I visited the property office of a large city, which runs the public service centres. It wants a reception robot: a wheeled figure without arms that greets visitors at a touchscreen and leads them to the right counter on the same floor. It buys by tender and scores every point below as written, so tell me early about any that we can't hold. The yearly need is 150.

**Visitors**
- It recognises a face and reads an ID-1 card (85.6 x 54 mm) and a fingerprint.
- Everything that visitors must touch lies 800 to 1,200 mm above the floor, so that wheelchair users reach it.
- People lean on the console with up to 200 N straight down, and press the screen with 30 N.
- A level push at the console of a fifth of the robot's weight must not tip it.

**Building**
- Dry, heated halls with glass doors, open stairs, ramps of 1:12 and door sills of 8 mm.
- Doors are 800 mm clear, so the robot may be 600 mm across and 1,300 mm high.
- It has to turn on the spot among queues.
- Two caretakers carry it up steps when a lift fails: 50 kg at most.

**Duty**
- 0.8 m/s when leading a visitor.
- 6 hours between charges, on the move for a third of that time. It finds its charger by itself.
- The caretakers may work only on extra-low voltage. The supply is 24 V, with at most 230 W drawn in regular driving, ramps included.

**Safety and care**
- An emergency stop within reach halts it within 0.5 m on a level floor, from full speed.
- It stops before a stair edge, sees glass, and stops when it touches someone at low speed.
- A caretaker changes the battery or a fuse in 10 minutes with hand tools, with the robot standing.

**Design reasoning**

**What the halls ask of the drive**

I plan for 40 kg, about 400 N. A 1:12 ramp then pulls with 400 / 12 = 33 N. An 8 mm sill is worse: a 65 mm caster needs 0.87 of its load as push, and the heavier caster pair bears about 107 N, so 93 N. Turning on the spot calls for two driven wheels on one axle through the middle of a round base.

**Six wheels on the floor**

One caster in front and one behind would be simplest. At 210 mm from the middle, with the tyres at 200, the nearest tipping line then lies 145 mm from the axis. Four casters at the same radius move the nearest line out to 173 mm, so I take four. They stand as far out as they can swivel inside the bumper ring: at the ring's lower edge a wheel reaches 259 mm, and the ring's wall comes in to 260 at full stroke.

Six wheels on a rigid chassis would leave the drive wheels hanging over a dip. Each drive unit therefore slides 5 mm up and 12 mm down on its own spring.

**Drive units that keep their grip**

- **Motor.** 0.19 N m x 25 x 0.8 = 3.8 N m at each wheel, or 51 N at a 75 mm radius. Two give 101 N, over the sill's 93. 3,000 / 25 = 120 rpm is 0.94 m/s.
- **Grip.** The spring presses with 1.28 N/mm x (117 - 73) = 56 N, and the unit weighs about 44 N. At a friction of 0.6 the 100 N hold 60 N. At full droop 85 N remain, which just hold the rated 51 N.
- **Guides.** Thrust acts 137 mm below the guides' middle, a moment of 7 N m. In plain bushes 57 mm long, friction at 0.15 would eat about 37 N of the spring's 56. Linear ball bushings on two hardened 12 mm rods avoid that.
- **Bearings.** The tyre runs 42 mm outside the middle of two 6004 bearings: 100 x 42 / 12 + 50 = 400 N on the outer one, against a static rating of about 5 kN. The axle is keyed to the gearhead, which so carries little but torque.
- **Brakes.** Spring-applied, 0.12 N m x 25 / 0.075 = 40 N a wheel. The two hold 80 N against the ramp's 33.

**A column carries the console**

A self-supporting body would save the column, but the battery needs a door 236 mm wide in a waist of 312, which removes most of the back. So an 80 x 40 slotted aluminium profile, 661 mm long, stands on the upper deck and takes the console's load. The body hangs from a plate on its top, 2 mm clear of the base. Most of the electronics sit on two trays on the column, facing the door. The base plate is 6 mm steel, with two 5 mm aluminium decks above it on turned posts.

**Seeing glass, stairs and bags**

A lidar high on the robot would miss bags on the floor. Between the decks it looks out of a 32 mm slot, 186 mm above the floor, which opens over roughly 155° of the base's rim. It can't be trusted with glass, so seven ultrasonic pairs back it up, two of them looking rearward.

Three drop sensors look ahead and down from the slot. They meet the floor 213 + 228 x tan 62° = 642 mm from the middle; straight ahead, that is 466 beyond the front casters' swivels. Three more look back under the base at 330 mm, so reversing is limited to 0.2 m/s.

The white bottom ring is the bumper. It hangs on four rubber mounts, trips one of six switches after about 3 mm and gives 9. That suffices only from 0.1 m/s, which is the limit near obstacles.

**The console's face**

It slopes 36.5°. The card well is at about 1,000 mm and the top of the glass at 1,060 + 136 x sin 36.5° = 1,141 mm. An 8 inch screen, two face cameras, a card tray and a finger dish share it. A folded aluminium frame takes a leaning visitor's weight from the cheeks to the column. The stop button on the back is clamped to a channel between the cheeks, so a blow doesn't land on the thin cover.

**Making 150 a year**

- The body is one rotomoulding in 4 mm PVC, without a seam.
- The ring, band, door, shoulder cap and console base are vacuum formed in ABS, with walls of 3 mm. They need draft and open shapes.
- Only the console top is injection moulded, as it needs ledges, bosses and deep hollows in one piece.
- Most of the other shaped pieces are printed in PA12. Metal plates and brackets are laser cut, some folded. Only the wheel carriers are milled from solid.
- Gearmotors, wheels, casters, lidar, battery, converters, computers, screen and readers are bought.

**Power, leads and stopping**

A 24 V, 15 Ah pack holds 360 Wh, or 60 W for 6 hours. Two sunk contacts at the back meet the dock, which an infrared receiver finds. The stop button has two contacts; either one alone cuts the motors and applies the brakes.

Leads rise through four 36 mm grommets in each deck. Motor leads cross to the far side, which gives them slack for the suspension.

**Building and opening it**

The base plate takes the posts, sensors and drive units; the lidar deck then closes over the springs. Ring and casters go on from below. Upper deck and column follow from above, the trays from behind, then band and body from above and the console's upper part. Pack and door come last. Eight screws open the rear door onto pack, fuses and plugs. Two thumb screws and two plugs free the pack, which lifts out by its handle.

**Check against the brief**

- Across 600, high 1,300: met, 544 and about 1,175 mm. The wider base named below uses up the 600.
- 50 kg: met by estimate, 40 kg, or some 42 with the wider base, before skids and handles; to be weighed.
- Carrying it up steps: **missed**, as there are no carrying handles. It needs a wide one on each side, bolted to the upper deck above the wheels, as the lidar's slot and the door take the front and back. How they pass the body, and whether grips so low keep the robot steady, has to be worked out.
- Touch height: met, about 990 to 1,141 mm.
- Face, card, finger: provided for; reading is to be tested. Whether the face cameras, which look up at 53.5°, see a seated visitor has to be worked out.
- 0.8 m/s, 1:12 ramp, turning on the spot: met, with 0.94 m/s and 101 N against 33. The robot slows to 0.4 m/s in bends under 2 m of radius, and to 0.1 near obstacles, also when it leads a visitor; the buyer must be asked whether the 0.8 allows for that. At a sharp crest the drive wheels would have to rise 156 x 210 / 366 / 12 = 7.5 mm and have only 5, so the robot rocks there: the suspension needs 3 mm more upward travel.
- 8 mm sill: not shown, as 101 N against 93 is a thin margin; to be tested. The 600 mm base named below puts some 2 kg more steel plate on the casters, which then need 0.87 x 118 = 103 N: the motors must briefly pass their rated torque, within the tyres' 120 N of grip. Skids and handles will add to the 103 N. The drive wheels rise only 5 mm on their springs, so they must lift the chassis for the rest, with up to 200 x 0.021 = 4.2 N m a wheel, within peak torque.
- 6 hours: not shown. Everything but the motors is rated at about 55 W, or 330 of the pack's 360 Wh. That leaves 15 W for two hours of driving, before the pack ages, so it needs a larger pack or thriftier parts, and then a test.
- 24 V, 230 W: the highest voltage is the charging 32 V DC, within extra-low voltage (120). The draw is met on the level and on ramps, at about 120 W. At a sill both motors come near their rated torque, which would make it some 237 W for a moment; peak torque would make it about 420. So sills are **missed** until the chassis board allows only 0.4 m/s there, by marks on the robot's map; it has no such limit yet. That lowers the draw but not the push. At rated torque and speed the motors take 182 W and lose 63 of them. At the tyres' full 120 N and 0.4 m/s they need 120 x 0.4 / 0.8 = 60 W and lose 63 x (120 / 101)² = 89 W; with 55 W for the rest that is 204 W, so sills would then be met by calculation too.
- Stop in 0.5 m: 80 N on 40 kg gives 0.94² / (2 x 2) = 0.22 m. Delay and rotor inertia bring it to an estimated 0.35 m; to be tested. The button is on the back, about 1,090 mm up, within a follower's reach.
- Stairs, glass, docking: to be tested.
- Stopping at a touch: **missed** above and below the bumper ring, which needs the changes named below; at the ring itself, to be tested.
- 200 N straight down, 30 N on the screen: the robot stays upright. On a front corner the 200 N act at most 40 mm outside the wheels, 8 N m against 400 x 0.157 = 63; the 30 N push level with 18, against the 55 below. The frame's bending at its bolts has to be worked out; the ABS top under a leaning elbow is to be tested. 200 N square to the screen would tip the robot, and the skids named below may not prevent it; the brief asks for 30 N there.
- Tipping at a fifth of the weight: **missed**. With the rear casters swung inward the arm is 157 mm, so 400 x 157 / 1,050 = 60 N, perhaps 55 with the springs' push, against 80. Ballast raises load and demand alike. A 600 mm base would move the casters 28 mm out and reach about 70 N. So the base must grow to 600 mm, but with the casters left where they are and skids near the floor all round, in the room gained: once the robot leans on them, the arm must still be 80 x 1,175 / 400 = 235 mm, for a push at the console's top edge rather than its middle. Whether they reach that with enough clearance at sills and ramps has to be worked out.
- Battery or fuse in 10 minutes: to be tested.
- 150 a year: the processes suit it; not costed.

Three more weak spots stay open. The independent springs let the robot lean about 2.4° under a side push of 16 to 20 N, until a rubber stop meets it; an anti-roll bar between the drive units has to be worked out. The suspension has no damper and needs one on each side. The bumper feels only what touches it between 48 and 78 mm above the floor. Its ring must reach lower, to meet a shoe's toe, and the band above needs a pressure-sensing strip; the room over sills and round the casters has to be worked out. Neither the ring nor the skids may block the rear drop sensors' view of the floor.

To the buyer: the model that follows doesn't have these changes yet. The wider base with its skids, the handles and the fuller bumper hold up its release, because people could be hurt without them.

design.py (build123d, millimetres) builds the pieces and their assembly, and ends with product, the parts list, where each made piece names the folder of its shop programs. Its other words: bodies: what moves as one, the first standing still; joins: how the copies of a body hold; joints: a tree, each at 0 in the pose drawn; stops: copies that meet at the end of a range; couples: gears, screws, belts and cables; rolls: how it runs on the floor; springs: their two ends; cables: drawn only; order: each copy with the way it comes from, and how far; show: about six seconds of the product at work; along: threaded on before the wire is fixed; carries: the load of its use; yearly: how many are made in a year; spec: the ratings, loads, sizes and flows of such a product; drives: what moves each axis; unit: two parts of one bought reducer or screw. Part 1 of 4:

FILE: design.py
"""Reception robot: a round differential-drive base, an hourglass body and a touchscreen console. It faces -y."""
import functools
import math
from bisect import bisect
from itertools import accumulate

from build123d import *


CUT, KEEP = Mode.SUBTRACT, Mode.INTERSECT
ON_FLOOR = (Align.CENTER, Align.CENTER, Align.MIN)
CLEAR = {2.2: 2.5, 3: 3.4, 4: 4.5, 5: 5.5, 6: 6.6, 8: 9}  # clearance holes
PILOT = {2.2: 1.7, 2.9: 2.3}  # pilots of thread-forming screws
SINK = 2.24  # ISO 10642 head, in diameters
BOND = 0.2  # adhesive film under trim
LEAD_IN, END_CHAMFER = 0.3, 0.5


def pair(x, y=0):
    return [(x, y), (-x, y)]


def four(x, y, at=(0, 0)):
    return [(at[0] + i * x, at[1] + j * y) for j in (-1, 1) for i in (1, -1)]


def lean(height, angle):
    return height * math.tan(math.radians(angle))


def polar(r, turn):
    """A place on the floor plan; turn is 0 straight ahead and 90 at +x."""
    return r * math.sin(math.radians(turn)), -r * math.cos(math.radians(turn))


# ---------------------------------------------------------------- base covers
SHELL_WALL, FORMED_OVER = 3, 0.1  # formed ABS, and how much thicker it may come
RING_R, RING_BOTTOM, RING_TOP = 272, 48, 78
RING_EDGE, RING_FLAT_R = (270, 72), 262  # the bevel, from its lower edge to the flat top
RING_HOLE_R, RING_STROKE = 247, 9  # the ring is the bumper: it trips a switch after 3, and gives until it stands 1 proud of the band
MOUNT_R, MOUNT_TURNS, MOUNT_D, MOUNT_H, MOUNT_STUD, MOUNT_WELL = 229, (46, -46, 134, -134), 15, 30, 10, 30  # its rubber mounts
RING_SCREWS, RING_TAB, RING_TAB_ROOT = [polar(MOUNT_R, turn) for turn in MOUNT_TURNS], 18, 4
LIGHT_R, LIGHT_T, LIGHT_Z, LIGHT_H, LIGHT_GAP = 258.5, 3, 80, 37, 0.5
BAND_BOTTOM, BAND_TOP, BAND_R_LOW, BAND_R_TOP = 105, 186, 262, 260
BAND_EDGE, BAND_HOLE_R, BAND_SCREW_R = 5, 225, 233
SONAR_TURNS, SONAR_HEIGHTS = (0, 59, -59, 152, -152), (153, 135)
SLEEVE_D, SLEEVE_L, SLEEVE_RIM, SLEEVE_LIP, SONAR_D, SONAR_L = 11.9, 10, 13.5, 1, 10, 16
SLEEVE_HOLE, SLEEVE_DIMPLE = 12, 15  # on the skirt each sleeve lies in a dimple
DOCK_Y, DOCK_Z, DOCK_SIZE, DOCK_BACK_R = 256, 146, (130, 50), 248  # charging contacts, sunk in the band's back behind the bumper's whole stroke
DOCK_WINDOW, DOCK_RIM, DOCK_PLAY = (100, 45, 10), 3, 0.5
DOCK_SCREW_TURNS, STRIP_SIZE, STRIP_RISES, STRIP_SCREWS = (167, 193), (84, 12, 3), (11, -11), pair(32)
STRIP_HOLES = STRIP_SCREWS + [(0, 0)]  # the middle screw holds the terminal
TERMINAL_L, TERMINAL_HOLE, LUG_T, BEACON_SIZE = 10, 7.5, 0.8, (32, 7, 6)
BEACON_WAY = 16  # passes the dock receiver's plug, a 4-way JST XH of 12.3 x 5.7
SLOT_TOP, SLOT_END = 218, -55  # the lidar slot
BLOCK_W, BLOCK_FOOT, BLOCK_PLAY, BLOCK_SCREW_PITCH, BLOCK_COUNTERBORE = 30, 4, 1.5, 16, 8
SLOT_BLOCK_TURN, SLOT_BLOCK_H, SLOT_BLOCK_STEP, GUIDE_TURN, GUIDE_H = 81, 30, 1.5, 140, 12

# ---------------------------------------------------------------- body
# height, half width, depth in front, depth behind, fullness, bust, swell round the camera
BODY_ROWS = [
    (160, 261, 261, 261, 2.0, 0, 0), (184, 261, 261, 261, 2.0, 0, 0), (200, 258, 258, 253, 2.0, 0, 0),
    (218, 251, 251, 230, 2.0, 0, 0), (240, 233, 238, 203, 2.0, 0, 0), (265, 209, 219, 179, 2.0, 0, 0),
    (290, 190, 199, 164, 2.0, 0, 0), (320, 174, 180, 153, 2.0, 0, 0), (350, 164, 166, 146, 2.0, 0, 0),
    (380, 159, 156, 142, 2.05, 0, 0), (420, 156, 149, 139, 2.1, 0, 0), (500, 158, 143, 137, 2.15, 0, 0),
    (600, 164, 141, 137, 2.2, 0, 0), (690, 174, 141, 138, 2.2, 0, 0), (740, 181, 142, 139, 2.2, 1, 0),
    (770, 186, 142, 140, 2.2, 3, 3), (795, 190, 142, 140, 2.2, 6, 6), (820, 192, 141, 140, 2.2, 12, 2),
    (845, 192, 139, 138, 2.15, 16, 0), (865, 188, 137, 135, 2.1, 13, 0), (884, 181, 133, 131, 2.05, 4, 0),
    (900, 172, 126, 125, 2.05, 0, 0), (912, 162, 117, 117, 2.05, 0, 0), (924, 148, 104, 105, 2.05, 0, 0)]
BUST_W, SWELL_W = 140, 90  # half widths of the two bulges
# The body is seamless, as a glass-fibre laminate is. It is rotomoulded in rigid PVC, which takes paint and doesn't swell
BODY_WALL, MOULD_BOTTOM, SKIRT_GAP, SEAM_Z, SEAM_GAP, CAP_TOP = 4, 166, 2, 884, 0.8, 919
NECK_OPENING = (200, 130, 40)
NECK_INSERTS, SHELL_INSERT = four(115, 55), (5.6, 8)  # hole and flange of an M4 insert, knurled to 6.3
DOOR_OPENING, DOOR_Z, DOOR_LAP, DOOR_SCREW_X, DOOR_SCREW_HEIGHTS = (236, 584, 12), 524, 20, 128, (260, 440, 620, 800)  # door in the back
DOOR_SIZE = (DOOR_OPENING[0] + 2 * DOOR_LAP, DOOR_OPENING[1] + 2 * DOOR_LAP)
POCKET_Y, HATCH_POCKET, HATCH_OPENING, HATCH_BLEND = 120, (140, 164, 22), (120, 140, 12), 5  # its recess round the service panel
HATCH_Y, HATCH_Z, HATCH_SIZE, HATCH_T, HATCH_SCREWS = 112, 712, (150, 170, 8), 3, four(68, 72)
SKIRT_SONARS = [(z, side * turn) for side in (1, -1) for z, turn in ((378, 22.2), (360, 21.5))]  # height, turn
LEAF_T, HUB_Z, HUB_X, HUB_D, HUB_TILT, HUB_DRAFT = 2.2, 757, 190, 80, 4, 16
LEAF_LINE = [(0, 801), (-30, 789), (-43, 757), (-51, 715), (-65, 655), (-79, 590), (-83, 535), (-77, 470), (-58, 422),
             (-22, 399), (14, 420), (36, 480), (44, 570), (44, 680), (43, 757), (30, 789)]  # y, z
LEAF_PEGS, PEG_D = [(-20, 450), (-20, 570), (-5, 695)], 3
SIDE_CAP_T, SIDE_CAP_EDGE, SIDE_CAP_SPIGOT, SIDE_CAP_DISH = 8, 6, (24, 2.5), (44, 1.5)
CHEST_LINE = [(0, 864), (7, 861), (11, 852), (15, 842), (23, 834), (33, 831), (50, 839), (59, 856), (62.5, 874), (63, 889), (60, 897),
              (46, 902), (31, 904), (17, 903), (11, 898), (6, 893), (0, 891)]  # x, z of one lens
CHEST_BALL, CHEST_CENTRE, CHEST_T, CHEST_EDGE = 241, (0, 80, 836), 3, 1.5
EYE_Z, EYE_RIM, EYE_RECESS, EYE_SLOT, EYE_FLOOR, EYE_PROUD = 794, (116, 27), (107, 18), (112, 23), -146, 2.4
EYE_PITCH, EYE_D, EYE_SCREWS, EYE_EDGE = 20, 6.5, pair(46), 1.6

# ---------------------------------------------------------------- console
FACE_SLOPE, FACE_ORIGIN = 36.5, (0, -50, 1060)
FACE = Location(FACE_ORIGIN, (FACE_SLOPE, 0, 0))  # origin in the middle of the screen's lower edge
HEAD_HALF, CHEEK_W, HEAD_WALL, HEAD_BOTTOM, HEAD_SEAM, HEAD_GAP = 148, 10, 3, 922, 937, 0.3
HEAD_FRONT, HEAD_BACK, FACE_LOW, FACE_HIGH, HEAD_BROW = -144, 112, -127, 196, 42
NOSE_R, BROW_R, NAPE_R = 25, 8, 24
ROOT_R = HEAD_WALL / 2  # inside corners under the console's top
BROW_SEAM, BACK_INSET, BACK_TONGUE, VENT_SIZE, FLANGE_T, FLANGE_H, INSERT_HOLE = 24, 2, 3, (40, 3), 4, 18, 4
DRAFT, END_DRAFT, BROW_DRAFT, TRAY_DRAFT, BASE_DRAFT, NECK_DRAFT = 1, 0.6, 3, 10, 11, 60  # drafts
TRIM_T, TRIM_SUNK, TRIM_INSET, TRIM_W, CHEEK_SPIGOT, CHEEK_SEAM = 3, 2, 6, 12, 2, 1
GLASS, LCD, LCD_PLAY = (214, 136, 2), (198, 122, 11), 2.5
SCREEN_AT = (0, GLASS[1] / 2)
GASKET_T, GASKET_SQUEEZED = 1.5, 1  # foam under the glass
REBATE = GLASS[2] + GASKET_SQUEEZED
CLAMP_SIZE, CLAMP_X, CLAMP_PITCH = (14, 144, 2), 40, 90
LENS_AT, LENS_D, LENS_RIM, LENS_LIP, LENS_BEVEL, LENS_SEAT, LENS_SEAT_L = pair(66.5, 160), 18, 24, 1, 0.5, 21, 3
CAMERA_DEPTH, CAMERA_SCREWS = 14, [(14, 14), (-14, -14)]
GRILLE_V, GRILLE_PITCH, GRILLE_D, MIC_DEPTH, MIC_SCREWS = 160, 4, 1.2, 8, pair(45)
GRILLE_FIELD, BROW_GROOVE, BROW_GROOVE_V, DETAIL_DEPTH = (94, 24), (238, 3), 186, 0.6
TRAY_X, TRAY_W, TRAY_LINE, TRAY_WELL, WELL_V = -67.5, 101, [(-19, 0), (-73, -15), (-100, 0)], (90, 18, 18), -87.5  # takes an ID-1 card, 85.6 x 54, on its long edge
WELL_MARK, WELL_MARK_PITCH, WELL_MARK_DEPTH = (7, 2), 17, 12
READER_AT, READER_DEPTH, READER_SCREWS = (TRAY_X, -41), 16, pair(33)
DISH_AT, DISH_RADII, DISH_FLOOR_AT, DISH_FLOOR_RADII, DISH_DEPTH = (73, -73), (37, 41), (75, -93), (22, 20), 17
FINGER_SIZE, FINGER_DEPTH, FINGER_SCREWS, FINGER_RIM = (21, 24), 25, pair(17), 2
BEAM_T, BEAM_W, BEAM_H, BEAM_TONGUE = 2, 50, 16, 5  # channel behind the stop button
FRAME_T, FRAME_W, FRAME_Y, FRAME_H, FRAME_HALF, FRAME_Z = 3, 216, -6, 30, HEAD_HALF - CHEEK_W - HEAD_GAP, HEAD_BOTTOM + HEAD_WALL
HEAD_PC_AT, HEAD_PC_LIFT, HEAD_PC_SCREWS = (0, 47), 10, four(69, 47)
HEAD_PC_Z = FRAME_Z + HEAD_PC_LIFT

# ---------------------------------------------------------------- chassis, all
PLATE_T, DECK_T = 6, 5
PLATE_R, PLATE_TOP, LIDAR_DECK_R, LIDAR_DECK_TOP, UPPER_DECK_R, UPPER_DECK_SHIFT = 251, 95, 240, 183, 222, 12
PLATE_Z, LIDAR_DECK_Z, UPPER_DECK_Z = PLATE_TOP - PLATE_T, LIDAR_DECK_TOP - DECK_T, SLOT_TOP
UPPER_DECK_TOP, SHOULDER_TOP = UPPER_DECK_Z + DECK_T, SEAM_Z + DECK_T
POST_D, POST_L, SHORT_POST_L, POST_THREAD = 16, LIDAR_DECK_Z - PLATE_TOP, UPPER_DECK_Z - LIDAR_DECK_TOP, 14
HANGER_L = LIDAR_DECK_Z - RING_TOP - MOUNT_H
POSTS, SHORT_POSTS = four(195, 95) + four(60, 205), pair(125, -55) + pair(130, 100)
WHEEL_D, WHEEL_W, TRACK, GEAR_RATIO = 150, 40, 400, 25
BUMP, DROOP = 5, 12  # the suspension's travel
AXLE_Z = WHEEL_D / 2
CARRIER_X, CARRIER_T, CARRIER_HALF, EAR_HALF, EAR_LOW, EAR_HIGH, CARRIER_CORNER, CARRIER_ROOT = 138, 32, 42, 82, 40.7, 84, 4, 8
ROD_D, ROD_Y, BUSH_LOW = 12, 64, 34
BUSH_D, BUSH_L, BUSH_GROOVE, BUSH_GROOVE_SPAN = 21, 57, 20, 46  # linear ball bushing LM12LUU
BUSH_CLIP_BORE = 19.5  # DIN 471 for 21, as it is free; it grips the groove
ROD_X = CARRIER_X + CARRIER_T / 2
RODS = [(side * ROD_X, side * y) for side in (1, -1) for y in (ROD_Y, -ROD_Y)]
BUFFER_D, BUFFER_Y, BUFFER_L, BUFFER_T = 18, 34, LIDAR_DECK_Z - AXLE_Z - EAR_HIGH - BUMP, AXLE_Z + BUSH_LOW - DROOP - PLATE_TOP
SPRING_POCKET, SPRING_SEAT = 25, 30
SPRING_WIRE, SPRING_D, SPRING_COILS, SPRING_FREE, SPRING_L = 2, 24, 12, 117, LIDAR_DECK_Z - AXLE_Z - SPRING_SEAT  # 56 N as fitted, 100 N on the tyre
GEARHEAD, GEARHEAD_L, MOTOR_L, GEARHEAD_PILOT, SHAFT_D, SHAFT_L = 80, 42, 48, 36, 10, 30  # 80 mm frame, keyed shaft
GEARHEAD_BOLTS = [polar(47, 45 + 90 * k) for k in range(4)]  # 94 mm bolt circle
BRAKE_D, BRAKE_L, ENCODER_SCREWS, ENCODER_L = 56, 22, pair(23), 15
BEARING_BORE, BEARING_D, BEARING_W = 20, 42, 12  # 6004-2RS
BEARING_SEAT, AXLE_SEAT = CARRIER_T - 2 * BEARING_W, BEARING_BORE + 0.01  # k5
KEY_W, KEY_L, KEY_SEAT, KEYWAY = 3, 20, 3.2, 6.4  # DIN 6885 for a shaft of 10
CLIP_GROOVE, CLIP_T, GROOVE_W = 19, 1.2, 1.3  # DIN 471 for a shaft of 20
AXLE_END, AXLE_COLLAR, AXLE_RELIEF, HUB_FLANGE, HUB_FROM, HUB_FACE, HUB_PILOT, HUB_END = 4.5, 26, 14, 60, 36, 44, 24, 47
WHEEL_BOLTS, WHEEL_WEB, COVER_T = [polar(22, 45 + 90 * k) for k in range(4)], 6, 2
WHEEL_WELL, MOTOR_WELL, WELL_CORNER = (46, 158), 92, 8
# The casters bear 210 N, and the rear pair stands further out, as the pack lies behind the axle. They hold 38 N m against braking (24) and rated thrust (31).
CASTER_R, CASTER_TURNS, CASTER_BOLTS, CASTER_D, CASTER_W, CASTER_TRAIL, CASTER_PLATE = 210, (33, -33, 155, -155), four(22, 22), 65, 24, 20, (60, 3)
CASTERS = [polar(CASTER_R, turn) for turn in CASTER_TURNS]
HOLDER_TURNS, HOLDER_SIDES = (0, 58, -58, 180, 122, -122), (-1, 1, -1, 1, 1, -1)  # each holds a bumper switch, the last three a drop sensor too; the side that its leads take
HOLDER_W, HOLDER_Z, HOLDER_BACK, HOLDER_SCREWS = 54, 74, 192, pair(16, -227)
CHIMNEY, CHIMNEY_AT, CHIMNEY_WALL = (14, 24), (0, -208), 2
BUMPER_SIZE, BUMPER_R, BUMPER_TOP, BUMPER_SCREWS, LEVER_TIP, LEVER_GAP = (20, 10, 6.5), 228.5, 81, pair(4.75, 2), 19, 0.5
# Three drop sensors look ahead out of the lidar slot and see the floor 640 from the middle: at any edge 450 or more of warning, for a stop of 350 from 0.94 m/s.
# Three look back from under the base plate and see it at 330: 70 or more of warning, for a stop of 25 from the 0.2 m/s that the controller allows astern.
DROP_R, DROP_Z, DROP_TILT, DROP_SCREWS = 210, 64, 62, pair(15)
LOOKOUT_TURNS, LOOKOUT_R, LOOKOUT_Z, LOOKOUT_W, LOOKOUT_H, LOOKOUT_FOOT = (0, 30, -30), 213, 228, 40, 13, 5
LOOKOUT_SCREWS, LOOKOUT_WAY, LOOKOUT_NOTCH_R = pair(13, -195), 12, 208
BATTERY, BATTERY_Y, BAY_PLAY, BATTERY_SOCKETS = (220, 85, 120), 134.5, 3, pair(22, -27)  # it stands on edge and lifts out through the decks and the door
COLLAR_W, COLLAR_T, COLLAR_SQUEEZE = 14, 20, 0.5
SHEET_T, PAD_SIZE = 1.5, (28, 40, 12)
STRAP_SIZE, STRAP_SCREWS, STRAP_REACH, PAD_REACH = (30, 82, 3), pair(62, 76), 23, 42
DRIVER_AT, DRIVER_SIZE, DRIVER_SCREWS, DRIVER_SOCKETS = (0, -110), (100, 80, 32), four(50, 30), [(14 * k - 35, 30) for k in range(6)]
POWER_TRAY_SIZE, POWER_TRAY_Z, POWER_TRAY_SCREWS = (170, 220), 393, four(20, 103)
POWER_AT, POWER_SIZE, POWER_SCREWS, STANDOFF_L, PCB_T, PCB_CORNER = (0, 45), (160, 100), four(75, 45) + [(0, 45), (0, -45)], 8, 1.6, 3
POWER_PLUGS = {"battery": (-58, 36), "motors": (-6, 17), "switch": (36, 27), "12 V": (44, 10), "5 V": (44, -3), "charger": (40, 42), "dock": (72, 31),
               "socket": (72, 17), "stop": (-56, -43), "reset": (-38, -43), "release": (-20, -43), "left brake": (16, -43), "right brake": (30, -43),
               "control": (54, -43)}
LIDAR_Y, LIDAR_Z, LIDAR_D, LIDAR_SCREWS = -150, 167, 76, four(20, 20)
LIDAR_HAT, LIDAR_HAT_W, LIDAR_HAT_SCREWS = (44, 68), 76, four(59, 26)
TRUNKS, TRUNK_D, NECK_TRUNK = pair(75, -30) + pair(75, 25), 36, (0, -25)
COLUMN, COLUMN_Y, COLUMN_L, COLUMN_CORES, CORE_D, CORE_THREAD = (80, 40), 30, SEAM_Z - UPPER_DECK_TOP, pair(20), 6.8, 20
T_SLOT = [(4.1, 0), (4.1, 4), (10, 4), (10, 6.5), (4, 12.5)]  # half of a slot 8: across, deep
COLUMN_VOID = [(7, 17), (7, 12), (12, 5)]
BRACKET_T, BRACKET_W, BRACKET_FOOT, BRACKET_H, BRACKET_FOOT_HOLE, BRACKET_HOLE = 3, 70, 38, 55, 27, 38
FANS, FAN_SIZE, FAN_H, GUARD_T, FAN_SCREWS = pair(135, 22), 60, 15, 1.6, four(25, 25)
PC_AT, PC_SIZE, PC_SCREWS, PC_SOCKETS = (0, -77), (115, 110, 45), four(65, 35), (-16, 0, 16)
CONVERTERS, CONVERTER_SIZE, CONVERTER_SCREWS = [(x, -53) for x in (-57, 57, 0)], (62, 54, 22), pair(37)  # 12 V, 5 V, charger
CONVERTER_SOCKETS = [(20, 0), (20, 16), (20, -16), (4, 16), (4, -16)]
TRAY_SIZE, TRAY_T, TRAY_Z, TRAY_SCREWS = (150, 290), 2, 655, four(20, 138)
TIE_BAR, TIE_AT, TIE_SCREWS, TIE_LIFT = (228, 10), (0, -138), pair(50), 22
LOGIC_SIZE, LOGIC_AT, LOGIC_SCREWS = (120, 70), (0, 25), four(55, 30)
LOGIC_PLUGS = {"5 V": (-30, -29), "driver": (-12, -29), "light": (8, -29), "sonar": (28, -29), "computer": (26, 29), "charger": (41, 29), "control": (-30, 29),
               "beacon": (6, 29), **{f"{name} {k + 1}": (-side * x, 14 * (k // 2 - 1)) for name, x in (("drop", 54), ("bumper", 46)) for k, side in enumerate(HOLDER_SIDES)}}
SONAR_BOARD_AT, SONAR_BOARD_SIZE, SONAR_BOARD_SCREWS = (0, 97), (120, 60), four(55, 25)
SHOULDER_RADII, SHOULDER_CORNER = (140, 80), 45
NECK_HAT, NECK_HAT_W, NECK_HAT_Y, NECK_HAT_SCREWS, HEAD_SCREWS = (64, 98), 116, 2, four(85, 35), four(42, 42, (0, 2))
NECK_GASKET, NECK_GASKET_W, NECK_GASKET_T, NECK_GAP = (118, 114, 16), 8, 3, 2.1  # foam squeezed by 30%, which takes up the two formed walls' scatter
NECK_SEAT = CAP_TOP + NECK_GAP
SPACER_D, SPACER_L, ACCESS_D, TRUNK_RELIEF = 8, FRAME_Z - CAP_TOP + SHELL_WALL, 15, 44  # cables bear on the covers, clear of cut metal
COLUMN_BOLTS = [(x, y + COLUMN_Y) for x, y in COLUMN_CORES]
CLINCH_HOLE = {3: 4.2, 5: 6.4}
BUTTON_HOLE, STOP_AT = 22.3, (0, 58)  # IEC 60947-5-1 panel hole; the stop button stands proud of the console's back
BUTTONS, SOCKET_AT, SPEAKER_AT, SPEAKER_SCREWS = [(x, 50) for x in (36, 0, -36)], (40, 14), (-14, 0), four(28, 28)  # main switch, reset, brake release

# ---------------------------------------------------------------- frames
DRIVES = [Rot(0, 0, turn) * Plane((CARRIER_X, 0, AXLE_Z), x_dir=(0, 1, 0), z_dir=(1, 0, 0)).location for turn in (0, 180)]
FLIP = Rot(180, 0, 0)


def rearward(y, z):
    """An upright frame that looks to the back."""
    return Plane((0, y, z), x_dir=(-1, 0, 0), z_dir=(0, 1, 0)).location


HATCH, POCKET, DOOR, DOCK = rearward(HATCH_Y, HATCH_Z), rearward(POCKET_Y, HATCH_Z), rearward(0, DOOR_Z), rearward(DOCK_Y, DOCK_Z)
BOARD_TRAY, POWER_TRAY = (rearward(COLUMN_Y + COLUMN[1] / 2, z) for z in (TRAY_Z, POWER_TRAY_Z))
CASTER_SEATS, HOLDERS = [Rot(0, 0, turn) * Pos(0, -CASTER_R, 0) for turn in CASTER_TURNS], [Rot(0, 0, turn) for turn in HOLDER_TURNS]
BUMPER, LOOKOUTS = Pos(0, -BUMPER_R, BUMPER_TOP), [Rot(0, 0, turn) for turn in LOOKOUT_TURNS]
DROP, LOOKOUT = (Pos(0, -r, z) * Rot(180 - DROP_TILT, 0, 0) for r, z in ((DROP_R, DROP_Z), (LOOKOUT_R, LOOKOUT_Z)))
HUB = Plane((HUB_X, 0, HUB_Z), x_dir=(0, 1, 0), z_dir=(1, 0, -lean(1, HUB_TILT))).location
EYE = Plane((0, EYE_FLOOR, EYE_Z), x_dir=(1, 0, 0), z_dir=(0, -1, 0)).location


def moved_by(places, at):
    return [(x + at[0], y + at[1]) for x, y in places]


def spots(places, z, frame=Location(), under=False):
    """Frames for the fasteners of one face; under: their heads look down."""
    return [frame * Pos(x, y, z) * (FLIP if under else Location()) for x, y in places]


def on_plan(frames, places):
    """Where the holes of several like units lie on the floor plan."""
    return [tuple(spot.position)[:2] for frame in frames for spot in spots(places, 0, frame)]


def band_radius(z):
    return BAND_R_LOW + (BAND_R_TOP - BAND_R_LOW) * (z - BAND_BOTTOM) / (BAND_TOP - BAND_BOTTOM)


def on_band(z, turn):
    """A frame on the band's outside that looks out of it."""
    return Plane((*polar(band_radius(z), turn), z), z_dir=(*polar(1, turn), band_radius(z) - band_radius(z + 1))).location


# ---------------------------------------------------------------- features
def rounds(d, z0, z1, at=((0, 0),), mode=Mode.ADD, frame=Location()):
    """Bosses or holes from z0 to z1."""
    with Locations(*spots(at, z0, frame)):
        Cylinder(d / 2, z1 - z0, align=ON_FLOOR, mode=mode)


def pads(w, h, z0, z1, r=0, at=((0, 0),), mode=Mode.ADD, frame=Location()):
    """Rectangular pads or pockets from z0 to z1, with corners of radius r."""
    with BuildSketch(Plane(frame * Pos(0, 0, z0))) as outline:
        with Locations(*at):
            RectangleRounded(w, h, r) if r else Rectangle(w, h)
    extrude(outline.sketch, z1 - z0, mode=mode)


def slots(w, h, z0, z1, at=((0, 0),), mode=Mode.ADD, frame=Location()):
    with BuildSketch(Plane(frame * Pos(0, 0, z0))) as outline:
        with Locations(*at):
            SlotOverall(w, h)
    extrude(outline.sketch, z1 - z0, mode=mode)


def turned(*profile, mode=Mode.ADD):
    """A body of revolution about z from its (radius, z) corners."""
    with BuildSketch(Plane.XZ) as section:
        Polygon(*profile, align=None)
    revolve(section.sketch, Axis.Z, mode=mode)


def countersinks(d, at, z, depth, under=False):
    with Locations(*spots(at, z, under=under)):
        CounterSinkHole(CLEAR[d] / 2, SINK * d / 2, depth, 90)


def screw_bosses(d, at, z0, z1, frame):
    """Bosses that hang from z1 down to z0, with pilots for thread-forming screws."""
    rounds(2.5 * d, z0, z1, at, frame=frame)
    rounds(PILOT[d], z0, min(z0 + 3 * d, z1), at, CUT, frame)


def drafted(w, h, r, root, tip, draft=DRAFT, at=((0, 0),), mode=Mode.ADD):
    """Moulded pads or pockets, which narrow from the height of their root to that of their tip."""
    with BuildPart(mode=Mode.PRIVATE) as pad:
        with BuildSketch():
            RectangleRounded(w, h, r) if r else Rectangle(w, h)
        extrude(amount=abs(tip - root), taper=draft)
    with Locations(*spots(at, root, under=tip < root)):
        add(pad.part, mode=mode)


def moulded_bosses(d, at, root, tip):
    """Drafted bosses for thread-forming screws, cored down to the wall."""
    high = abs(tip - root)
    with Locations(*spots(at, root, under=tip < root)):
        Cone(1.05 * d + lean(high, DRAFT), 1.05 * d, high, align=ON_FLOOR)
    with Locations(*spots(at, tip, under=tip > root)):
        Cone(PILOT[d] / 2 + 0.05, PILOT[d] / 2 + 0.05 - lean(high, END_DRAFT), high - 0.5, align=ON_FLOOR, mode=CUT)


def folded(line, t, width):
    """A strip whose middle follows line (x, z), bent with an inner radius of one thickness."""
    with BuildSketch(Plane.XZ) as section:
        with BuildLine():
            FilletPolyline(*line, radius=1.5 * t)
        trace(line_width=t)
    extrude(section.sketch, width / 2, both=True)


def hat(half, end, rise):
    return [(-end, 0), (-half, 0), (-half, rise), (half, rise), (half, 0), (end, 0)]


# ---------------------------------------------------------------- the body's skin
def row_at(z):
    """The body's sizes at a height, on curves that pass through its rows and never overshoot them."""
    rows = BODY_ROWS
    k = min(max(bisect([r[0] for r in rows], z) - 1, 0), len(rows) - 2)

    def slope(i, c):
        p, q = ((rows[j + 1][c] - rows[j][c]) / (rows[j + 1][0] - rows[j][0]) for j in (max(i - 1, 0), min(i, len(rows) - 2)))
        return 2 * p * q / (p + q) if p * q > 0 else 0

    h = rows[k + 1][0] - rows[k][0]
    t = (z - rows[k][0]) / h
    return [(1 + 2 * t) * (1 - t) ** 2 * rows[k][c] + t * (1 - t) ** 2 * h * slope(k, c)
            + t * t * (3 - 2 * t) * rows[k + 1][c] + t * t * (t - 1) * h * slope(k + 1, c) for c in range(1, 7)]


def skin_point(z, turn):
    half, front, back, n, bust, swell = row_at(z)
    s, c = math.sin(math.radians(turn)), math.cos(math.radians(turn))
    r = (abs(s) ** n + abs(c) ** n) ** (-1 / n)
    x = half * r * s
    bulge = bust * max(1 - (x / BUST_W) ** 4, 0) ** 3 + swell * max(1 - (x / SWELL_W) ** 4, 0) ** 3
    return Vector(x, -front * r * c - bulge if c > 0 else -back * r * c, z)


def skin_normal(z, turn):
    return (skin_point(z, turn + 0.5) - skin_point(z, turn - 0.5)).cross(skin_point(z + 1, turn) - skin_point(z - 1, turn)).normalized()


def lifted(z, turn, lift):
    """The point at height z that lies lift outside the skin."""
    at = z
    for _ in range(4 if lift else 0):
        at = z - lift * skin_normal(at, turn).Z
    point = skin_point(at, turn) + skin_normal(at, turn) * lift
    return Vector(point.X, point.Y, z)


def levels(z0, z1, step=9):
    """Heights at even steps along the skin."""
    fine = [z0 + (z1 - z0) * k / 200 for k in range(201)]
    run = [0, *accumulate((skin_point(b, 120) - skin_point(a, 120)).length for a, b in zip(fine, fine[1:]))]
    count = round(run[-1] / step)
    stations = [(min(bisect(run, s := run[-1] * k / count), 200), s) for k in range(count + 1)]
    return [fine[i - 1] + (fine[i] - fine[i - 1]) * (s - run[i - 1]) / (run[i] - run[i - 1]) for i, s in stations]


@functools.cache
def skin(lift, z0, z1):
    """The solid inside the skin, or inside a surface parallel to it, between two heights."""
    with BuildPart() as solid:
        add(Solid.make_loft([Wire([Edge.make_spline([lifted(z, turn, lift) for turn in range(180, 540, 9)], periodic=True, parameters=list(range(41)))])
                             for z in levels(max(z0 - 20, BODY_ROWS[0][0]), min(z1 + 20, BODY_ROWS[-1][0]))]))
        pads(600, 600, z0, z1, mode=KEEP)
    return solid.part


@functools.cache
def sector(lift, z0, z1, turn0, turn1):
    """A wedge of that solid, for the trim that lies on the skin."""
    sections = []
    for z in levels(z0, z1):
        points = [lifted(z, turn0 + (turn1 - turn0) * k / 12, lift) for k in range(13)]
        sections.append(Wire([Edge.make_spline(points, parameters=list(range(13))), Edge.make_line(points[-1], (0, 0, z)), Edge.make_line((0, 0, z), points[0])]))
    return Solid.make_loft(sections)


def on_skin(z, turn):
    return Plane(skin_point(z, turn), z_dir=skin_normal(z, turn)).location


def flank_x(y, z):
    """How far the body's side stands out at y, z."""
    half, front, back, n, *_ = row_at(z)
    return half * (1 - (abs(y) / (front if y < 0 else back)) ** n) ** (1 / n)


def on_flank(y, z, side=1):
    return Plane((side * flank_x(y, z), y, z), z_dir=(side, 0, 0)).location


def on_back(x, z):
    half, _, _, n, *_ = row_at(z)
    return on_skin(z, 180 - math.degrees(math.atan2(x / half, (1 - abs(x / half) ** n) ** (1 / n))))


DOOR_SCREWS = [on_back(side * DOOR_SCREW_X, z) for z in DOOR_SCREW_HEIGHTS for side in (1, -1)]
BAND_SONARS = [on_band(z, turn) for turn in SONAR_TURNS for z in SONAR_HEIGHTS]
DIMPLES = [on_skin(*at) for at in SKIRT_SONARS]
SONARS = [frame * Pos(0, 0, BOND) for frame in BAND_SONARS + [dimple * Pos(0, 0, (SLEEVE_RIM - SLEEVE_DIMPLE) / 2) for dimple in DIMPLES]]
BLOCK_TURNS = (SLOT_BLOCK_TURN, -SLOT_BLOCK_TURN, GUIDE_TURN, -GUIDE_TURN)
BLOCK_SCREWS = pair(BLOCK_SCREW_PITCH / 2, -BAND_SCREW_R)
BAND_BLOCK_SCREWS = on_plan([Rot(0, 0, turn) for turn in BLOCK_TURNS], BLOCK_SCREWS)


# ================================================================ covers of the base and body
def dome(corners, radius, inset):
    """A formed cover as a solid, inset from its outside; corners run from its rim up to its flat top."""
    with BuildPart() as solid:
        with BuildSketch(Plane.XZ) as section:
            rim, top = corners[0][1], corners[-1][1]
            Polygon(*corners, *[(-r, z) for r, z in reversed(corners)], align=None)
            fillet(section.vertices().filter_by_position(Axis.Y, rim + 1, top + 1), radius)
            if inset:
                offset(amount=-inset)
            Rectangle(2 * RING_R, 2 * top, align=(Align.MIN, Align.MIN), mode=KEEP)
        revolve(axis=Axis.Z)
    return solid.part


def run_on(corners, more):
    """The same cover with its wall carried further down."""
    (r0, z0), (r1, z1) = corners[:2]
    return [(r0 + (r0 - r1) * more / (z1 - z0), z0 - more), *corners[1:]]


RING_LINE = run_on([(RING_R, RING_BOTTOM), RING_EDGE, (RING_FLAT_R, RING_TOP)], 20)
BAND_LINE = run_on([(BAND_R_LOW, BAND_BOTTOM), (BAND_R_TOP, BAND_TOP)], 20)
RING_BLEND = 5


def ring_opening():
    """The hole in the ring's top, round a tab for each rubber mount."""
    with BuildSketch() as opening:
        Circle(RING_HOLE_R)
        for turn in MOUNT_TURNS:
            SlotCenterPoint(polar(RING_HOLE_R, turn), polar(MOUNT_R, turn), RING_TAB, mode=CUT)
        fillet([v for v in opening.vertices() if min(math.dist((v.X, v.Y), polar(RING_HOLE_R, turn)) for turn in MOUNT_TURNS) < RING_TAB / 2 + 1], RING_TAB_ROOT)
    return opening.sketch


def make_bottom_ring():
    with BuildPart() as ring:
        add(dome(RING_LINE, RING_BLEND, 0))
        add(dome(RING_LINE, RING_BLEND, SHELL_WALL), mode=CUT)
        split(bisect_by=Plane.XY.offset(RING_BOTTOM))
        extrude(ring_opening(), RING_TOP + 1, dir=(0, 0, 1), mode=CUT)
        rounds(CLEAR[4], RING_TOP - 2 * SHELL_WALL, RING_TOP + 1, RING_SCREWS, CUT)
    return ring.part


def make_light_ring():
    with BuildPart() as ring:
        rounds(2 * LIGHT_R, 0, LIGHT_H)
        rounds(2 * (LIGHT_R - LIGHT_T), 0, LIGHT_H, mode=CUT)
        pads(LIGHT_GAP, 4 * LIGHT_T, 0, LIGHT_H, at=[(0, LIGHT_R)], mode=CUT)  # butt joint at the back
    return ring.part


DOCK_SCREWS = [on_band(DOCK_Z, turn) for turn in DOCK_SCREW_TURNS]


def make_base_band():
    with BuildPart() as band:
        add(dome(BAND_LINE, BAND_EDGE, 0))
        add(dome(BAND_LINE, BAND_EDGE, SHELL_WALL), mode=CUT)
        split(bisect_by=Plane.XY.offset(BAND_BOTTOM))
        rounds(2 * BAND_HOLE_R, BAND_BOTTOM, BAND_TOP + 1, mode=CUT)
        rounds(CLEAR[4], LIDAR_DECK_Z, BAND_TOP + 1, BAND_BLOCK_SCREWS, CUT)
        pads(*DOCK_WINDOW[:2], -10, 10, DOCK_WINDOW[2], mode=CUT, frame=DOCK)
        with Locations(*BAND_SONARS):
            Cylinder(SLEEVE_HOLE / 2, 4 * SHELL_WALL, mode=CUT)
        with Locations(*DOCK_SCREWS):
            CounterSinkHole(CLEAR[3] / 2, SINK * 3 / 2, 2 * SHELL_WALL, 90)
    return band.part


def make_sensor_sleeve():
    with BuildPart() as sleeve:
        rounds(SLEEVE_RIM, 0, SLEEVE_LIP)
        rounds(SLEEVE_D, -SLEEVE_L, 0)
        chamfer(sleeve.edges().filter_by(GeomType.CIRCLE).sort_by(Axis.Z)[0], LEAD_IN)
        rounds(SONAR_D, -SLEEVE_L, SLEEVE_LIP, mode=CUT)
    return sleeve.part


def behind_band(inset):
    """The solid inside the band's outer face, less inset, in the contacts' frame."""
    return DOCK.inverse() * Solid.make_cone(BAND_R_LOW - inset, BAND_R_TOP - inset, BAND_TOP - BAND_BOTTOM, Plane.XY.offset(BAND_BOTTOM))


def make_contact_carrier():
    """Insulating block for the charging strips. It fills the band's window from inside, flush."""
    w, h, r = DOCK_WINDOW
    edge = DOCK_PLAY + DOCK_RIM
    with BuildPart() as carrier:
        pads(*DOCK_SIZE, -20, 10, 8)
        add(behind_band(SHELL_WALL + FORMED_OVER), mode=KEEP)
        pads(w - 2 * DOCK_PLAY, h - 2 * DOCK_PLAY, -20, 10, r - DOCK_PLAY)
        add(behind_band(0), mode=KEEP)
        rounds(2 * DOCK_BACK_R, BAND_BOTTOM, BAND_TOP, mode=CUT, frame=DOCK.inverse())
        pads(w - 2 * edge, h - 2 * edge, 0, 10, r - edge, mode=CUT)
        for rise in STRIP_RISES:
            rounds(INSERT_HOLE, -7, 0, moved_by(STRIP_SCREWS, (0, rise)), CUT)
            rounds(TERMINAL_HOLE, -20, 0, [(0, rise)], CUT)
        for width, deep in ((BEACON_SIZE[0] + 2 * BOND, BEACON_SIZE[2]), (BEACON_WAY, 20)):
            pads(width, BEACON_SIZE[1] + 2 * BOND, -deep, 0, mode=CUT)
        for frame in DOCK_SCREWS:
            rounds(INSERT_HOLE, -SHELL_WALL - 7, 0, mode=CUT, frame=DOCK.inverse() * frame)
    return carrier.part


def make_charging_strip():
    with BuildPart() as strip:
        slots(*STRIP_SIZE[:2], 0, STRIP_SIZE[2])
        countersinks(3, STRIP_HOLES, STRIP_SIZE[2], 2 * STRIP_SIZE[2])
    return strip.part


def skirt_block(turn, height):
    """A block that centres the skirt on the band; it is built straight ahead of the axis."""
    inner = [(min(math.hypot(*tuple(lifted(BAND_TOP + z, turn + way, -BODY_WALL - BLOCK_PLAY))[:2]) for way in (-3, 3)), z)
             for z in (height * k / 3 for k in range(4))]
    with BuildPart() as block:
        turned((BAND_HOLE_R, 0), *inner, (BAND_HOLE_R, height))
        pads(BLOCK_W, RING_R, 0, height, at=[(0, -RING_R / 2)], mode=KEEP)
        rounds(CLEAR[4], 0, height, BLOCK_SCREWS, CUT)
        rounds(BLOCK_COUNTERBORE, BLOCK_FOOT, height, BLOCK_SCREWS, CUT)
    return block.part


def make_slot_end():
    """The white step at each end of the lidar slot."""
    with BuildPart() as block:
        add(skirt_block(SLOT_BLOCK_TURN, SLOT_BLOCK_H))
        pads(2 * SLOT_BLOCK_STEP, RING_R, GUIDE_H, SLOT_BLOCK_H, at=pair(BLOCK_W / 2, -RING_R / 2), mode=CUT)
    return block.part


def make_skirt_guide():
    return skirt_block(GUIDE_TURN, GUIDE_H)


def hatch_pocket(grow):
    w, h, r = HATCH_POCKET
    with BuildPart() as pocket:
        for out, flare in ((-grow, grow * 0.8), (48, 12 + grow)):
            with BuildSketch(Plane(POCKET * Pos(0, 0, out))):
                RectangleRounded(w + 2 * flare, h + 2 * flare, r + flare)
        loft()
        fillet(pocket.edges().group_by(Axis.Y)[0], 4 + grow)
    return pocket.part


@functools.cache
def body_blank(inset=0):
    """The closed moulding as a solid; with inset, the room inside it."""
    with BuildPart() as blank:
        add(skin(-inset, MOULD_BOTTOM + inset, SEAM_Z - inset))
        if inset:
            fillet(blank.faces().sort_by(Axis.Z)[-1].edges(), inset)
    return blank.part


def make_body_shell():
    with BuildPart() as shell:
        add(body_blank())
        add(body_blank(BODY_WALL), mode=CUT)
        pads(600, 600, 0, BAND_TOP + SKIRT_GAP, mode=CUT)
        pads(600, 300, 0, SLOT_TOP, at=[(0, SLOT_END - 150)], mode=CUT)  # lidar slot
        pads(*NECK_OPENING[:2], SEAM_Z - 10, SEAM_Z + 1, NECK_OPENING[2], mode=CUT)
        pads(*DOOR_OPENING[:2], 0, RING_R, DOOR_OPENING[2], mode=CUT, frame=DOOR)
        slots(*EYE_SLOT, -20, 30, mode=CUT, frame=EYE)
        for d, frames in BODY_HOLES:
            with Locations(*frames):
                Cylinder(d / 2, 4 * BODY_WALL, mode=CUT)
        with Locations(*DIMPLES):
            CounterSinkHole(SLEEVE_HOLE / 2, SLEEVE_DIMPLE / 2, 2 * BODY_WALL, 90)
    return shell.part


BODY_HOLES = [(SHELL_INSERT[0], spots(NECK_INSERTS, SEAM_Z) + DOOR_SCREWS),
              (PEG_D + 1, [on_flank(*at, side) for side in (1, -1) for at in LEAF_PEGS])]


@functools.cache
def door_form(inset):
    """The back of the body under the door's outer face; with inset, the plug that the door is formed over."""
    with BuildPart() as form:
        add(skin(BOND + SHELL_WALL - inset, DOOR_Z - DOOR_SIZE[1] / 2 - 10, DOOR_Z + DOOR_SIZE[1] / 2 + 10))
        add(hatch_pocket(inset), mode=CUT)
        fillet(form.edges(Select.NEW), HATCH_BLEND - inset)
    return form.part


def make_rear_door():
    """It laps over the opening in the body's back, and carries no leads."""
    with BuildPart() as door:
        add(door_form(0))
        pads(*DOOR_SIZE, 0, RING_R, mode=KEEP, frame=DOOR)
        add(door_form(SHELL_WALL), mode=CUT)
        pads(*HATCH_OPENING[:2], -2 * SHELL_WALL, 1, HATCH_OPENING[2], mode=CUT, frame=POCKET)
        with Locations(*DOOR_SCREWS):
            Cylinder(CLEAR[5] / 2, 4 * SHELL_WALL, mode=CUT)  # wide for M4: they take up the moulding's scatter
    return door.part


def cap_room(z0):
    return skin(-SHELL_WALL, z0, CAP_TOP - SHELL_WALL)

def make_shoulder_cap():
    with BuildPart() as cap:
        add(skin(0, SEAM_Z + SEAM_GAP, CAP_TOP))
        add(cap_room(SEAM_Z - 2), mode=CUT)
        rounds(TRUNK_D, CAP_TOP - 10, CAP_TOP + 1, [NECK_TRUNK], CUT)
        rounds(SPACER_D + 0.5, CAP_TOP - 10, CAP_TOP + 1, HEAD_SCREWS, CUT)
        rounds(ACCESS_D, CAP_TOP - 10, CAP_TOP + 1, COLUMN_BOLTS, CUT)
    return cap.part


def flank(lift):
    return sector(lift, LEAF_LINE[9][1] - 30, LEAF_LINE[0][1] + 30, 30, 135)


def shoulder_boss(inset):
    r, high = HUB_D / 2 - 1 - inset, 20  # a cone
    return HUB * Pos(0, 0, -high - inset) * Solid.make_cone(r + lean(high, HUB_DRAFT), r, high)


@functools.cache
def panel_outside():
    """A side panel as a solid that reaches into the body."""
    with BuildPart() as panel:
        with BuildSketch(Plane.YZ.offset(120)):
            with BuildLine():
                Spline(*LEAF_LINE, periodic=True)
            make_face()
        extrude(amount=100, dir=(1, 0, 0))
        add(flank(LEAF_T), mode=KEEP)
        add(shoulder_boss(0))
    return panel.part


@functools.cache
def panel_inside():
    """The room under it, less its pegs."""
    with BuildPart() as core:
        add([flank(BOND), shoulder_boss(LEAF_T)])
        rounds(SIDE_CAP_SPIGOT[0] + 0.4, -2 * LEAF_T, 0, frame=HUB)
        for at in LEAF_PEGS:
            rounds(PEG_D, -3.5, 3, mode=CUT, frame=on_flank(*at))
    return core.part


@functools.cache
def make_left_panel():
    with BuildPart() as panel:
        add(panel_outside())
        add(panel_inside(), mode=CUT)
    return panel.part


def make_right_panel():
    with BuildPart() as panel:
        add(mirror(make_left_panel(), Plane.YZ, mode=Mode.PRIVATE))
    return panel.part


def make_side_cap():
    with BuildPart() as cap:
        rounds(HUB_D, 0, SIDE_CAP_T)
        fillet(cap.edges().group_by(Axis.Z)[-1], SIDE_CAP_EDGE)
        rounds(SIDE_CAP_DISH[0], SIDE_CAP_T - SIDE_CAP_DISH[1], SIDE_CAP_T, mode=CUT)
        rounds(SIDE_CAP_SPIGOT[0], -SIDE_CAP_SPIGOT[1], 0)
        chamfer(cap.edges().group_by(Axis.Z)[0], END_CHAMFER)
    return cap.part


def chest_outline(line):
    with BuildSketch(Plane.XZ.offset(175)) as outline:
        with BuildLine():
            Spline(*line, *[(-x, z) for x, z in line[-2:0:-1]], periodic=True)
        make_face()
    return outline.sketch


def chest_ball(r):
    return Solid.make_sphere(r, Plane(CHEST_CENTRE, x_dir=(0, 1, 0)))


def make_chest_panel():
    with BuildPart() as panel:
        extrude(chest_outline(CHEST_LINE), 45, dir=(0, 1, 0))
        add(chest_ball(CHEST_BALL), mode=KEEP)
        fillet(panel.faces().filter_by(GeomType.SPHERE).edges(), CHEST_EDGE)
        add(chest_ball(CHEST_BALL - CHEST_T), mode=CUT)
    return panel.part


def make_chest_pad():
    """The white boss that carries the chest panel above the shoulder seam."""
    # A piece of its own, as the moulding ends at that seam
    lens_top = max(z for _, z in CHEST_LINE)
    line = [(x * 0.99, z + 0.6 * (z < 870) - 0.4 * (z > 895)) for x, z in CHEST_LINE[:-4]] + [(0, lens_top - 0.4)]
    with BuildPart() as pad:
        extrude(chest_outline(line), 75, dir=(0, 1, 0))
        extrude(Pos(0, 0, 0.35 * 27) * chest_outline([(x * 1.02, z - 30 * (z < 870)) for x, z in line]), 80, dir=(0, 1, -0.35), mode=KEEP)  # its top falls away to the shoulders
        add(chest_ball(CHEST_BALL - CHEST_T - BOND / 2), mode=KEEP)
        add(skin(BOND, EYE_Z, CAP_TOP), mode=CUT)
    return pad.part


def make_camera_fascia():
    with BuildPart() as fascia:
        slots(*EYE_RIM, -5, 30, frame=EYE)
        add(sector(EYE_PROUD, EYE_Z - 24, EYE_Z + 24, -36, 36), mode=KEEP)
        fillet(fascia.faces().sort_by(Axis.Y)[0].edges(), EYE_EDGE)
        add(sector(BOND, EYE_Z - 24, EYE_Z + 24, -39, 39), mode=CUT)
        with BuildPart() as tub:
            slots(EYE_SLOT[0] - 1, EYE_SLOT[1] - 1, -2, 30, frame=EYE)
            add(sector(EYE_PROUD / 2, EYE_Z - 24, EYE_Z + 24, -36, 36), mode=KEEP)
        slots(*EYE_RECESS, 0, 30, mode=CUT, frame=EYE)
        rounds(EYE_D, -3, 1, [(-EYE_PITCH, 0), (0, 0)], CUT, EYE)
        pads(EYE_D, EYE_D, -3, 1, 1.5, [(EYE_PITCH, 0)], CUT, EYE)
        screw_bosses(2.9, EYE_SCREWS, -11, -2, EYE)
    return fascia.part


# ================================================================ console
def on_face(v, w=0):
    """y, z of a point v up the console's face and w out of it."""
    return tuple((FACE * Pos(0, v, w)).position)[1:]


HEAD_LINE = [(HEAD_FRONT, HEAD_SEAM + HEAD_GAP), on_face(FACE_LOW), on_face(FACE_HIGH),
             on_face(FACE_HIGH + lean(HEAD_BROW, BROW_DRAFT), -HEAD_BROW), (HEAD_BACK, HEAD_SEAM + HEAD_GAP)]
SHELL_HALF = HEAD_HALF - CHEEK_W
SIDEWAYS = Plane.YZ.location


def head_edge(edge):
    return Vector(*HEAD_LINE[(edge + 1) % 5]) - Vector(*HEAD_LINE[edge])


def along_head(edge, far, inset=TRIM_INSET + TRIM_W / 2):
    """y, z of a point inside the console's side view, so far along one of its edges."""
    way = head_edge(edge).normalized()
    return tuple(Vector(*HEAD_LINE[edge]) + way * far + Vector(way.Y, -way.X) * inset)[:2]


def side_seats(places):
    return [Plane((side * (SHELL_HALF - HEAD_GAP), y, z), z_dir=(side, 0, 0)).location for side in (1, -1) for y, z in places]


TOP_SCREWS, BASE_SCREWS = [along_head(0, 18), along_head(1, 150), along_head(1, 300)], [along_head(4, 40), along_head(4, 215)]
NAPE_TURN, BACK_MIDDLE = head_edge(2).get_angle(head_edge(3)), BACK_INSET + HEAD_WALL / 2
BACK_LINE = [along_head(3, head_edge(3).length - 0.6, BACK_MIDDLE), along_head(3, lean(BACK_MIDDLE, NAPE_TURN / 2), BACK_MIDDLE),
             along_head(2, BROW_SEAM + 0.6, BACK_MIDDLE)]
HEAD_REAR = Plane((0, *along_head(3, 110, BACK_INSET + HEAD_WALL)), x_dir=(1, 0, 0), z_dir=(0, head_edge(3).Y, -head_edge(3).X)).location
VENTS = [(x, 8 * k) for x in (-50, 0, 50) for k in range(-2, 3)]
BEAM, BEAM_L = HEAD_REAR * Pos(*STOP_AT, BEAM_T / 2) * Rot(0, 0, 90), 2 * (SHELL_HALF + BEAM_TONGUE)
BEAM_LINE = [(x * (BEAM_W - BEAM_T) / 2, z) for x, z in ((-1, BEAM_H - BEAM_T / 2), (-1, 0), (1, 0), (1, BEAM_H - BEAM_T / 2))]


def head_side(inset=0):
    """The console's side view, at x = 0."""
    with BuildSketch() as side:
        Polygon(*reversed(HEAD_LINE), align=None)
        for corner, r in zip(HEAD_LINE[1:4], (NOSE_R, BROW_R, NAPE_R)):
            fillet(side.vertices().sort_by_distance(corner)[0], r)
        if inset:
            offset(amount=-inset, kind=Kind.INTERSECTION)
    return Plane.YZ * side.sketch


def head_prism(inset, half):
    """The side view as a solid in the face's frame; it is open below."""
    side = head_side(inset)
    with BuildPart() as prism:
        extrude(side, half, both=True)
        if inset:
            extrude(prism.faces().sort_by(Axis.Z)[0], 2 * inset)
    return FACE.inverse() * prism.part


def tray_wedge(grow):
    (v0, _), (v1, deep), (v2, _) = TRAY_LINE
    with BuildPart() as wedge:
        with BuildSketch(Plane.YZ.offset(TRAY_X)) as section:
            Polygon((v2, 0), (v1, deep), (v0, 0), (v0, 8), (v2, 8), align=None)
            fillet(section.vertices().sort_by(Axis.Y)[0], 10)
            if grow:
                offset(amount=grow)
        extrude(amount=TRAY_W, both=True)
        drafted(TRAY_W + 2 * grow, 200, 0, -2 if grow else 1, 2 * deep, TRAY_DRAFT, [(TRAY_X, v1)], KEEP)
        w, h, floor = TRAY_WELL
        drafted(w + 2 * grow, h + 2 * grow, 3 + grow, -2 if grow else 1, -floor - grow, 4, [(TRAY_X, WELL_V)])
        if not grow:  # three marks in the well's wall; they run out at its mouth
            pads(*WELL_MARK, -WELL_MARK_DEPTH, 1, at=[(TRAY_X + k * WELL_MARK_PITCH, WELL_V + h / 2 - WELL_MARK[1] / 3) for k in (-1, 0, 1)])
    return wedge.part


def finger_dish(grow):
    with BuildPart() as dish:
        for w in (-2 if grow else 1, -DISH_DEPTH - grow):
            down = -(w + grow * 2 / 3) / DISH_DEPTH
            x, v, a, b = (rim + (floor - rim) * down for rim, floor in zip(DISH_AT + DISH_RADII, DISH_FLOOR_AT + DISH_FLOOR_RADII))
            with BuildSketch(Plane.XY.offset(w)), Locations((x, v)):
                Ellipse(a + grow, b + grow)
        loft()
    return dish.part


def face_hollows():
    """What is sunk into the console's face: the screen's rebate, the card tray with its well, the finger dish, the grille's field, the brow's groove."""
    with BuildPart() as rebate:
        pads(GLASS[0] + 0.6, GLASS[1] + 0.6, -REBATE, 1, 0, [SCREEN_AT])
    with BuildPart() as details:
        slots(*GRILLE_FIELD, -DETAIL_DEPTH, 1, [(0, GRILLE_V)])
        slots(*BROW_GROOVE, -DETAIL_DEPTH, 1, [(0, BROW_GROOVE_V)])
    return [rebate.part, tray_wedge(0), finger_dish(0), *details.solids()]


@functools.cache
def top_moulding():
    """The console's top as it leaves the mould, its face on z = 0."""
    grille = [(i * GRILLE_PITCH, GRILLE_V + j * GRILLE_PITCH) for j in range(-2, 3) for i in range(-10 + abs(j) // 2, 11 - abs(j) // 2)]
    with BuildPart() as room:
        drafted(2 * (SHELL_HALF - FLANGE_T + lean(100, END_DRAFT)), 600, 0, -100, 0, END_DRAFT)
        add(head_prism(HEAD_WALL, HEAD_HALF), mode=KEEP)
        ends = room.faces().sort_by(Axis.X)
        fillet(ends[0].edges() + ends[-1].edges(), ROOT_R)
    with BuildPart() as top:
        drafted(2 * (SHELL_HALF - 0.1), 600, 0, 1, -100, END_DRAFT)
        add(head_prism(0, HEAD_HALF), mode=KEEP)
        add(room.part, mode=CUT)
        add(head_prism(FLANGE_H, HEAD_HALF), mode=CUT)  # leaves a flange at each end
        pads(2 * HEAD_HALF, 300, -100, -BROW_SEAM, at=[(0, 150)], mode=CUT)
        pads(GLASS[0] + 6, GLASS[1] + 6, -REBATE - 2.5, -1, 3, [SCREEN_AT])  # ledge and rib for the screen
        fillet(top.edges(Select.NEW), ROOT_R)
        drafted(LCD[0] + 7, LCD[1] + 7, 4, -REBATE - 2, -LCD[2], at=[SCREEN_AT])
        drafted(LCD[0] + LCD_PLAY, LCD[1] + LCD_PLAY, 2, -LCD[2], 0, at=[SCREEN_AT], mode=CUT)
        add([tray_wedge(HEAD_WALL), finger_dish(HEAD_WALL)])
        fillet(top.edges(Select.NEW), ROOT_R)
        moulded_bosses(2.2, moved_by(READER_SCREWS, READER_AT), -8.5, -READER_DEPTH)
        moulded_bosses(2.2, moved_by(FINGER_SCREWS, DISH_FLOOR_AT), -DISH_DEPTH - 2, -FINGER_DEPTH)
        moulded_bosses(2.2, [p for at in LENS_AT for p in moved_by(CAMERA_SCREWS, at)], -2, -CAMERA_DEPTH)
        moulded_bosses(2.2, moved_by(MIC_SCREWS, (0, GRILLE_V)), -2, -MIC_DEPTH)
        add(face_hollows(), mode=CUT)
        pads(FINGER_SIZE[0] + 0.5, FINGER_SIZE[1] + 0.5, -FINGER_DEPTH, 1 - DISH_DEPTH, 3, [DISH_FLOOR_AT], CUT)
        rounds(LENS_SEAT + 0.2, -HEAD_WALL - 1, 1, LENS_AT, CUT)
        rounds(GRILLE_D, -HEAD_WALL - 1, 1, grille, CUT)
    return top.part


def make_console_top():
    with BuildPart() as top:
        add(top_moulding())
        with Locations(*[FACE.inverse() * seat for seat in side_seats(TOP_SCREWS)]):
            Cylinder(INSERT_HOLE / 2, 3 * FLANGE_T, mode=CUT)
    return top.part


def base_outside(inset=0, more=0):
    """The console's base as a solid, with the neck under it; with inset, the room inside it; more carries its wall on past the rim."""
    middle, depth, top = (HEAD_FRONT + HEAD_BACK) / 2, HEAD_BACK - HEAD_FRONT, HEAD_SEAM - HEAD_GAP + more
    wall, ramp = lean(more, BASE_DRAFT) - inset, 5 - lean(inset, 45 - NECK_DRAFT / 2)
    with BuildPart() as base:
        drafted(2 * (HEAD_HALF + wall), depth + 2 * wall, 8 + wall, top, HEAD_BOTTOM + inset, BASE_DRAFT, [(0, middle)])
        fillet(base.edges().group_by(Axis.Z)[0], 4.5 - inset)
        drafted(2 * (NECK_HAT[0] + ramp), NECK_HAT_W + 2 * ramp, 20 + ramp, HEAD_BOTTOM + inset, NECK_SEAT + inset, NECK_DRAFT, [(0, NECK_HAT_Y)])
    return base.part


def make_console_base():
    with BuildPart() as base:
        add(base_outside())
        add(base_outside(HEAD_WALL), mode=CUT)
        rounds(TRUNK_D, CAP_TOP, FRAME_Z, [NECK_TRUNK], CUT)
        rounds(SPACER_D + 0.5, CAP_TOP, FRAME_Z, HEAD_SCREWS, CUT)
        rounds(ACCESS_D, CAP_TOP, FRAME_Z, COLUMN_BOLTS, CUT)
    return base.part


def make_neck_gasket():
    """It presses the shoulder cap onto the head bracket, and the console's base up against its frame."""
    w, h, r = NECK_GASKET
    with BuildPart() as gasket:
        pads(w, h, 0, NECK_GASKET_T, r)
        pads(w - 2 * NECK_GASKET_W, h - 2 * NECK_GASKET_W, 0, NECK_GASKET_T, r - NECK_GASKET_W, mode=CUT)
    return gasket.part


def back_sheet(play=0):
    """The console's back, which reaches into a groove in each cheek."""
    foot, nape, brow = (Vector(p) for p in BACK_LINE)
    with BuildPart() as sheet:
        with BuildSketch(Plane.YZ):
            with BuildLine():
                FilletPolyline(foot + (foot - nape).normalized() * 4 * play, nape, brow + (brow - nape).normalized() * play, radius=NAPE_R - BACK_MIDDLE)
            trace(line_width=HEAD_WALL + 2 * play)
        extrude(amount=SHELL_HALF + BACK_TONGUE + play, both=True)
    return sheet.part


def make_console_back():
    with BuildPart() as back:
        add(back_sheet())
        slots(*VENT_SIZE, -2 * HEAD_WALL, 1, VENTS, CUT, HEAD_REAR)
        rounds(BUTTON_HOLE, -2 * HEAD_WALL, 1, [STOP_AT], CUT, HEAD_REAR)
    return back.part


def make_stop_beam():
    """The stop button's nut clamps it to the console's back. It takes a blow on the button into the cheeks, which are screwed to the frame."""
    with BuildPart() as beam:
        folded(BEAM_LINE, BEAM_T, BEAM_L)
        rounds(BUTTON_HOLE, -BEAM_T, BEAM_T, mode=CUT)
    return beam.part
